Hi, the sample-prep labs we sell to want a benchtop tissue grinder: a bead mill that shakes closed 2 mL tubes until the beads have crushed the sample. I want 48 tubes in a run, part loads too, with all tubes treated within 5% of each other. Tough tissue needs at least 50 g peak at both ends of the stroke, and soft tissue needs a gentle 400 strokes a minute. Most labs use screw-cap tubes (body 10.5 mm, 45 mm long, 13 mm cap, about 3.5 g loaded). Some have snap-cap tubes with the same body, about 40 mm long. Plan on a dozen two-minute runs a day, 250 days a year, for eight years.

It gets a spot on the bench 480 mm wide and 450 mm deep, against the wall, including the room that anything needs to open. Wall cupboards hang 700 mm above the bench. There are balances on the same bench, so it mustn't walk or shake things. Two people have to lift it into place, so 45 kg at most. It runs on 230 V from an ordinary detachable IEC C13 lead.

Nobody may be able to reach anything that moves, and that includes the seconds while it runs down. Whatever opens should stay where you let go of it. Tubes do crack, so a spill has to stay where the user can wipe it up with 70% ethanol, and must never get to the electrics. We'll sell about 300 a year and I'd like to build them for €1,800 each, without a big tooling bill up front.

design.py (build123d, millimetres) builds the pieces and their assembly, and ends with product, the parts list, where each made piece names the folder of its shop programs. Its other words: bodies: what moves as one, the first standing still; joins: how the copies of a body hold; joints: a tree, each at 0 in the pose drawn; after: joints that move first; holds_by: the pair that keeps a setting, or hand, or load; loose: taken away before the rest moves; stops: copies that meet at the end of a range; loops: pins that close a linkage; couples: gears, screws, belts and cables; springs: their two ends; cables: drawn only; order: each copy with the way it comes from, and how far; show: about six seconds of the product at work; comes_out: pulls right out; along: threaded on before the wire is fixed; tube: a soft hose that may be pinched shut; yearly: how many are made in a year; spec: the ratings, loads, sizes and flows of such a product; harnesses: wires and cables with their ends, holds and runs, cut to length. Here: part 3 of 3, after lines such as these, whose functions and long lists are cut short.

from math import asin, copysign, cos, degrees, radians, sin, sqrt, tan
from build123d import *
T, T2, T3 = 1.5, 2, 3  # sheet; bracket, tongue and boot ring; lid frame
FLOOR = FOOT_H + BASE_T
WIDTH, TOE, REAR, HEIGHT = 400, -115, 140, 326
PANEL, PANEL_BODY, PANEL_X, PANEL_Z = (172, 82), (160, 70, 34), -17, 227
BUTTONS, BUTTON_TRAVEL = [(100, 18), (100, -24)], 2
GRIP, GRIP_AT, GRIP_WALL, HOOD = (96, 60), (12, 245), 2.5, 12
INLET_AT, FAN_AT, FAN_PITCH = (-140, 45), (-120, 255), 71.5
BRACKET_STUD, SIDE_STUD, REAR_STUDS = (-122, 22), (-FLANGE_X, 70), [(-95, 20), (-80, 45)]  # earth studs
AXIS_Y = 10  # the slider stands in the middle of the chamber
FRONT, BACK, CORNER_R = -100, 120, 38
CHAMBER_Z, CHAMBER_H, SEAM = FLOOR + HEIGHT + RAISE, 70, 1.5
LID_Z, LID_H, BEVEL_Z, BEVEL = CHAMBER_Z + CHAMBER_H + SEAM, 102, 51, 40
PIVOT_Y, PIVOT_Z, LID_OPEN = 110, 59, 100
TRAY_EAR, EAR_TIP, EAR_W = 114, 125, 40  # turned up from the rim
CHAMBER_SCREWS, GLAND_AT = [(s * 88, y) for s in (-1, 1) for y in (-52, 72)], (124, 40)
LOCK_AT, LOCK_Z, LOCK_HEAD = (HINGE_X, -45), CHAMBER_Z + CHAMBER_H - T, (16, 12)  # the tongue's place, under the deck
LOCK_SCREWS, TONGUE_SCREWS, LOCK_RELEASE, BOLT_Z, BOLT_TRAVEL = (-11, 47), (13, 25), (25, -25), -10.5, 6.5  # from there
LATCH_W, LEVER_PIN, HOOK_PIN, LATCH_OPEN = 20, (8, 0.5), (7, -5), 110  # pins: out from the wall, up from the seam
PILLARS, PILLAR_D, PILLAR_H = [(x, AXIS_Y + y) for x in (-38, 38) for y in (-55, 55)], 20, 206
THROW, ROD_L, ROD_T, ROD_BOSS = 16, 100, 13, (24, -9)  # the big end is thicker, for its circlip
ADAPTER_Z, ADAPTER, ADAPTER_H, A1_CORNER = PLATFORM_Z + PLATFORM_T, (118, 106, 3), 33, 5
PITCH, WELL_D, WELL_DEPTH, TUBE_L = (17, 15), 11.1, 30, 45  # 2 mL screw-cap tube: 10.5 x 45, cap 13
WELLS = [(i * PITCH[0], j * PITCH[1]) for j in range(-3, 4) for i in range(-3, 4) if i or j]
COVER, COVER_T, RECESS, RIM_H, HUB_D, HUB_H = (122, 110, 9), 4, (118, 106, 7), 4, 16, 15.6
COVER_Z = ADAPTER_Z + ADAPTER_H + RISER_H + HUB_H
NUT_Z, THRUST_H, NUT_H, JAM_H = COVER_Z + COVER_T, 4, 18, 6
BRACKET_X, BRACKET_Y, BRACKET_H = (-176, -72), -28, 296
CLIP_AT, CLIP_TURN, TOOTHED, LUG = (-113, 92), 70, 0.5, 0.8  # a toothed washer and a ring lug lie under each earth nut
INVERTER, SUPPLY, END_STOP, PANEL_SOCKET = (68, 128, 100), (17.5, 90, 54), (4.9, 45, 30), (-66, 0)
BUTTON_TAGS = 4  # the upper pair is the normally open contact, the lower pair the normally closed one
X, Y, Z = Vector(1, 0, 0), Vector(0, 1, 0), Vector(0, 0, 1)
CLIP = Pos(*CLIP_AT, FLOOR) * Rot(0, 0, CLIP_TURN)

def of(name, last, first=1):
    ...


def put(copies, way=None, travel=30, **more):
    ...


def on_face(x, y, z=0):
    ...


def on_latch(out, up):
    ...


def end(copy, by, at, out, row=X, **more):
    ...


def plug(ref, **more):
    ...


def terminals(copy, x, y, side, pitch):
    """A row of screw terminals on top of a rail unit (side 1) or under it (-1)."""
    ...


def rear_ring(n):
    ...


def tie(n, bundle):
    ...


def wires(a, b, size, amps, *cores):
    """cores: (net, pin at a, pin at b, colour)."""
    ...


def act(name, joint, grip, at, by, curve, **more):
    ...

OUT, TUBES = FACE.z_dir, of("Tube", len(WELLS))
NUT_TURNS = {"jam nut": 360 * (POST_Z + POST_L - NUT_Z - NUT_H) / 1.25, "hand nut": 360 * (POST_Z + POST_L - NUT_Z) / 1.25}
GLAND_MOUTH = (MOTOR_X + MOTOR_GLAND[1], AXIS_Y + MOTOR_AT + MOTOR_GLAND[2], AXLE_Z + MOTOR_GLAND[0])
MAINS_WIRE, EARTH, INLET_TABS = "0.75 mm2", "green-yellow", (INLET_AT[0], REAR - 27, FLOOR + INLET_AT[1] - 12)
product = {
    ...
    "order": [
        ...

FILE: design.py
        {"group": "lid", "steps": [
            put("Lid skirt-1"), put("Lid top-1", Z), put("Lid frame-1", -Z), put("Keeper-1", -Y), put(of("Latch screw", 4, 3), path=[[0, 60, 0], [0, 0, -30]]),
            put("Liner-1", -Z, 100), put("Gasket-1", -Z), put("Tongue-1", -Z), *[put([f"Hinge base-{n}", f"Hinge leaf-{n}"], -Z) for n in (1, 2)],
            put(of("Lid screw", 6), -Z, 8)]},
        put("@lid", Z, 120, aside={"Lock bolt-1": [0, BOLT_TRAVEL, 0], "Latch hook-1": [0, -4, 4]}),  # with lock and latch open
        put(of("Hinge rear screw", 4), Y), put("Hinge screw-1", -X), put("Hinge screw-2", X),
        # The bonding lug goes under its nut while the rear panel is held just off the housing
        {"group": "rear", "steps": [
            put("Rear panel-1"), put(of("Earth stud", 4, 3), Y), put(of("Earth washer", 4, 3), -Y), put(["Inlet-1", "Rocker-1"], Y, 40),
            put(of("Inlet screw", 2), Y), put(of("Inlet nut", 2), -Y), put(of("Earth nut", 4, 3), -Y), put("Fan-1", -Y), put(of("Fan screw", 4), Y)]},
        put("@rear", Y, 45), put(of("Rear screw", 6), Y),
    ],
    "harnesses": [
        {"name": "Supply lead", "after": "Inverter-1", "ends": {"supply": terminals("Supply-1", 0, 15, 1, 5), "board": plug("J1")},
         "runs": [["supply", 70, "board"]], "wires": wires("supply", "board", "AWG20", 0.4, ("VIN", 1, 1, "red"), ("GND", 2, 2, "black"))},
        {"name": "Inverter control", "after": "Inverter-1", "ends": {"inverter": terminals("Inverter-1", -8, 40, 1, 3.5), "board": plug("J2")},
         "runs": [["board", 75, "inverter"]],
         "wires": [*wires("board", "inverter", "AWG24", 0.02, ("A", 1, 8, "yellow"), ("B", 2, 7, "green"), ("GND", 3, 6, "black"), ("RUN", 4, 5, "white"),
                          ("COM", 5, 4, "grey"), ("STO", 6, 3, "orange")),
                   *wires("board", "inverter", "AWG24", 0.13, ("+24V", 7, 2, "red"), ("STILL", 8, 1, "violet"))]},
        {"name": "Motor cable", "after": "Inverter-1",  # it passes the motor's gland and is screwed on in the terminal box
         "ends": {"inverter": terminals("Inverter-1", 18, 62, -1, 6), "motor": end("Motor-1", "lead", GLAND_MOUTH, -X, Y)},
         "holds": {"clip": {"by": "Cable clip-1", "at": list((CLIP * Pos(0, -10, 4.7)).position), "along": list(Plane(CLIP).x_dir)},
                   "pillar": {"tie": "Pillar-2", "at": [PILLARS[1][0], GLAND_MOUTH[1], 140], "along": [0, 0, 1]}},
         "runs": [["inverter", 76, "clip", 165, [-90, 110, 55], "pillar", 140, "motor"]],  # its loop stands clear of the shaking bed
         "cables": [{"kind": "4x0.75 cable", "d": 6.4, "from": "inverter", "to": "motor",
                     "cores": [["U", "1", "1", "brown", 1.1], ["V", "2", "2", "black", 1.1], ["W", "3", "3", "grey", 1.1], ["PE", "4", "4", EARTH, 0]]}]},
        {"name": "Front", "after": "Tie mount-4",
         "ends": {"bus": plug("J3", after="@housing"), "keys": plug("J4", after="@housing"),
                  "panel": end("Text panel-1", "pluggable 3.81 4", on_face(PANEL_X + PANEL_SOCKET[0], PANEL_SOCKET[1], -PANEL_BODY[2]), -OUT),
                  **{name: end(f"Button-{n}", "solder", on_face(x, y + pair * BUTTON_TAGS, -32), -OUT, pitch=2 * BUTTON_TAGS)
                     for n, name, pair, (x, y) in zip((1, 2), ("start", "stop"), (1, -1), BUTTONS)}},
         "holds": {"fork": {"at": [-112, 18, 320], "along": [-1, 0, 1]}, "roof": tie(4, 5), "left": tie(5, 3.4), "right": tie(6, 3.4)},
         "runs": [["bus", 50, "fork"], ["keys", 48, "fork", 90, "roof", 148, "panel"], ["roof", 149, "left", 109, "right", 70, "start"], ["right", 85, "stop"]],
         "wires": [*wires("bus", "panel", "AWG24", 0.13, ("+24V", 1, 1, "red"), ("GND", 2, 2, "black"), ("A", 3, 3, "yellow"), ("B", 4, 4, "green")),
                   *wires("keys", "start", "AWG24", 0.01, ("ARMED", 3, 1, "orange"), ("START", 4, 2, "white")),
                   *wires("keys", "stop", "AWG24", 0.01, ("+24V", 1, 1, "red"), ("ARMED", 2, 2, "violet"))]},
        {"name": "Lock lead", "after": "Lock screw-1",
         "ends": {"lock": end("Guard lock-1", "lead", (GLAND_AT[0], LOCK_AT[1] + 53, LOCK_Z - 14), Y), "board": plug("J5", after="@chamber", fitted_in_place=True)},
         "holds": {"gland": {"by": "Gland-1", "at": [*GLAND_AT, CHAMBER_Z + 8], "along": [0, 0, -1]},
                   "right": {**tie(8, 6.2), "after": "@chamber"}, "left": {**tie(9, 6.2), "after": "@chamber"}},
         "runs": [["lock", 65, "gland", 135, [*GLAND_AT, FLOOR + HEIGHT], [95, 48, 308], "right", 122, "left", 125, "board"]],
         "cables": [{"kind": "6x0.22 cable", "d": 6.2, "from": "lock", "to": "board",
                     "cores": [[net, str(n), str(n), colour, 0.13] for n, (net, colour) in enumerate(
                         zip(("START", "COIL", "COM", "STO", "STILL", "PULL"), ("white", "brown", "green", "yellow", "grey", "pink")), 1)]}]},
        {"name": "Fan lead", "after": "@housing",
         "ends": {"fan": end("Fan-1", "lead", (FAN_AT[0] - 28, REAR - T - 25, FLOOR + FAN_AT[1] + 30), -Y), "board": plug("J6")},
         "holds": {"side": tie(7, 3)}, "runs": [["fan", 195, "side", 95, "board"]],
         "wires": wires("fan", "board", "AWG24", 0.09, ("+24V", 1, 1, "red"), ("GND", 2, 2, "black"))},
        {"name": "Mains", "after": "Inverter-1",
         "ends": {"inlet": end("Inlet-1", "spade 4.8", INLET_TABS, -Y, pitch=18), "inverter": terminals("Inverter-1", -22, 62, -1, 6),
                  "supply": terminals("Supply-1", 0, 15, -1, 5)},
         "holds": {"base": tie(1, 6.5)}, "runs": [{"via": via, "cover": "sleeve"} for via in (["inlet", 150, "base", 95, "inverter"], ["base", 125, "supply"])],
         "wires": [w for unit, amps in (("inverter", 2.5), ("supply", 0.1)) for w in wires("inlet", unit, MAINS_WIRE, amps, ("L", 1, 1, "brown"), ("N", 2, 2, "blue"))]},
        {"name": "Earth lead", "after": "Inlet nut-1", "ends": {"inlet": end("Inlet-1", "spade 4.8", INLET_TABS, -Y), "stud": rear_ring(4)},
         "runs": [["inlet", 100, "stud"]], "wires": wires("inlet", "stud", MAINS_WIRE, 0, ("PE", 1, 1, EARTH))},
        {"name": "Bonding", "after": "Earth washer-1",
         "ends": {"rear": rear_ring(3), "side": end("Earth stud-2", "ring M4", (*SIDE_STUD, FLOOR + T + TOOTHED), X, Z),
                  "bracket": end("Earth stud-1", "ring M4", (BRACKET_STUD[0], BRACKET_Y + TOOTHED, FLOOR + BRACKET_STUD[1]), -X, Y),
                  "inverter": terminals("Inverter-1", 0, 0, -1, 6)},
         "holds": {"front": tie(2, 2.4), "back": tie(3, 2.4)}, "runs": [["rear", 195, "back", 80, "side", 100, "front", 85, "bracket", 65, "inverter"]],
         "wires": [w for a, b in (("rear", "side"), ("side", "bracket"), ("bracket", "inverter")) for w in wires(a, b, MAINS_WIRE, 0, ("PE", 1, 1, EARTH))]},
    ],
    "spec": {
        "size": [WIDTH + 2 * HOOD, None, LID_Z + LID_H], "grams": 38500, "volts": 230, "watts": 300, "rpm": 2100,
        "mates": [["Adapter-1", "tube 2 hole"]], "wetted": ["Tube-1"], "meets": ["water", "ethanol"], "range_c": [-20, 40],
        "work": [{"drive": "motor", "by": "motor", "out": "stroke", "travel": 2 * THROW, "rated": 1250}],
        "loads": [{"on": "Platform-1", "newtons": 1400, "way": [0, 0, -1]},  # the whole head at 35 strokes a second
                  {"on": "Grip-1", "newtons": 200, "way": [0, 0, 1]}, {"joint": "crank", "newton_metres": 3.5}],
        "acts": [
            act("mains switch on", "mains", "Rocker-1", (INLET_AT[0] - 7, REAR + 5.6, FLOOR + INLET_AT[1] + 15), ["snap spring of the bought switch"], [[0, 0], [6, 5], [9, 0], [16, 3]]),
            act("lid latch open", "latch", "Latch lever-1", on_latch(7, -29), ["bought latch, drawn over centre against the gasket"], [[0, 0], [8, 14], [25, 0], [LATCH_OPEN, 1]]),
            act("lid open", "lid", "Lid skirt-1", (60, FRONT, LID_Z + 1), ["friction of the bought torque hinges"], [[0, 30], [55, 19], [LID_OPEN, 10]]),
            act("jam nut off", "jam nut", "Jam nut-1", (0, AXIS_Y, NUT_Z + NUT_H + JAM_H / 2), [["Jam nut-1", "Hand nut-1"]], [[0, 600], [15, 5], [NUT_TURNS["jam nut"], 5]]),
            act("hand nut off", "hand nut", "Hand nut-1", (0, AXIS_Y, NUT_Z + 13), [["Hand nut-1", "Post-1"], ["Pad-1", "Tube-1"]],
                [[0, 1400], [20, 200], [690, 5], [NUT_TURNS["hand nut"], 5]]),
            act("lift cover", "cover", "Cover-1", (0, AXIS_Y - COVER[1] / 2, COVER_Z), [], [[0, 1.8], [60, 1.8]]),
            act("lift adapter", "adapter", "Adapter-1", (0, AXIS_Y - ADAPTER[1] / 2, ADAPTER_Z + 25), [], [[0, 4.7], [90, 4.7]]),
            act("tube from hole", "tube", "Tube-1", (WELLS[0][0], AXIS_Y + WELLS[0][1], ADAPTER_Z + ADAPTER_H - WELL_DEPTH + TUBE_L - 4), [], [[0, 0.04], [WELL_DEPTH + 5, 0.04]]),
            act("lift tray", "tray", "Tray-1", (1 - EAR_TIP, AXIS_Y, LID_Z + 6), [["Tray-1", "Boot-1"]], [[0, 2.5], [6, 1.1], [150, 1.1]]),
            act("hand nut tight", "hand nut", "Hand nut-1", (0, AXIS_Y, NUT_Z + 13), [["Hand nut-1", "Post-1"], ["Pad-1", "Tube-1"]],
                [[NUT_TURNS["hand nut"], 5], [690, 5], [20, 300], [0, 2000]]),
            act("lid latch shut", "latch", "Latch lever-1", on_latch(8, -31), ["bought latch, drawn over centre against the gasket"], [[LATCH_OPEN, 1], [35, 22], [15, 0], [0, -5]]),
            act("key press", "start", "Button cap-1", on_face(*BUTTONS[0], 3), ["return spring of the bought button"], [[0, 2], [BUTTON_TRAVEL, 4.5]]),
        ],
    },
    "show": [{"move": {"lock": BOLT_TRAVEL}, "seconds": 0.2}, {"move": {"latch": LATCH_OPEN}, "seconds": 0.5}, {"move": {"lid": LID_OPEN}, "seconds": 1.2},
             {"move": {"motor": 1800}, "seconds": 3, "steady": True},
             {"move": {"lid": 0}, "seconds": 1}, {"move": {"latch": 0}, "seconds": 0.5}, {"move": {"lock": 0}, "seconds": 0.2}],
}
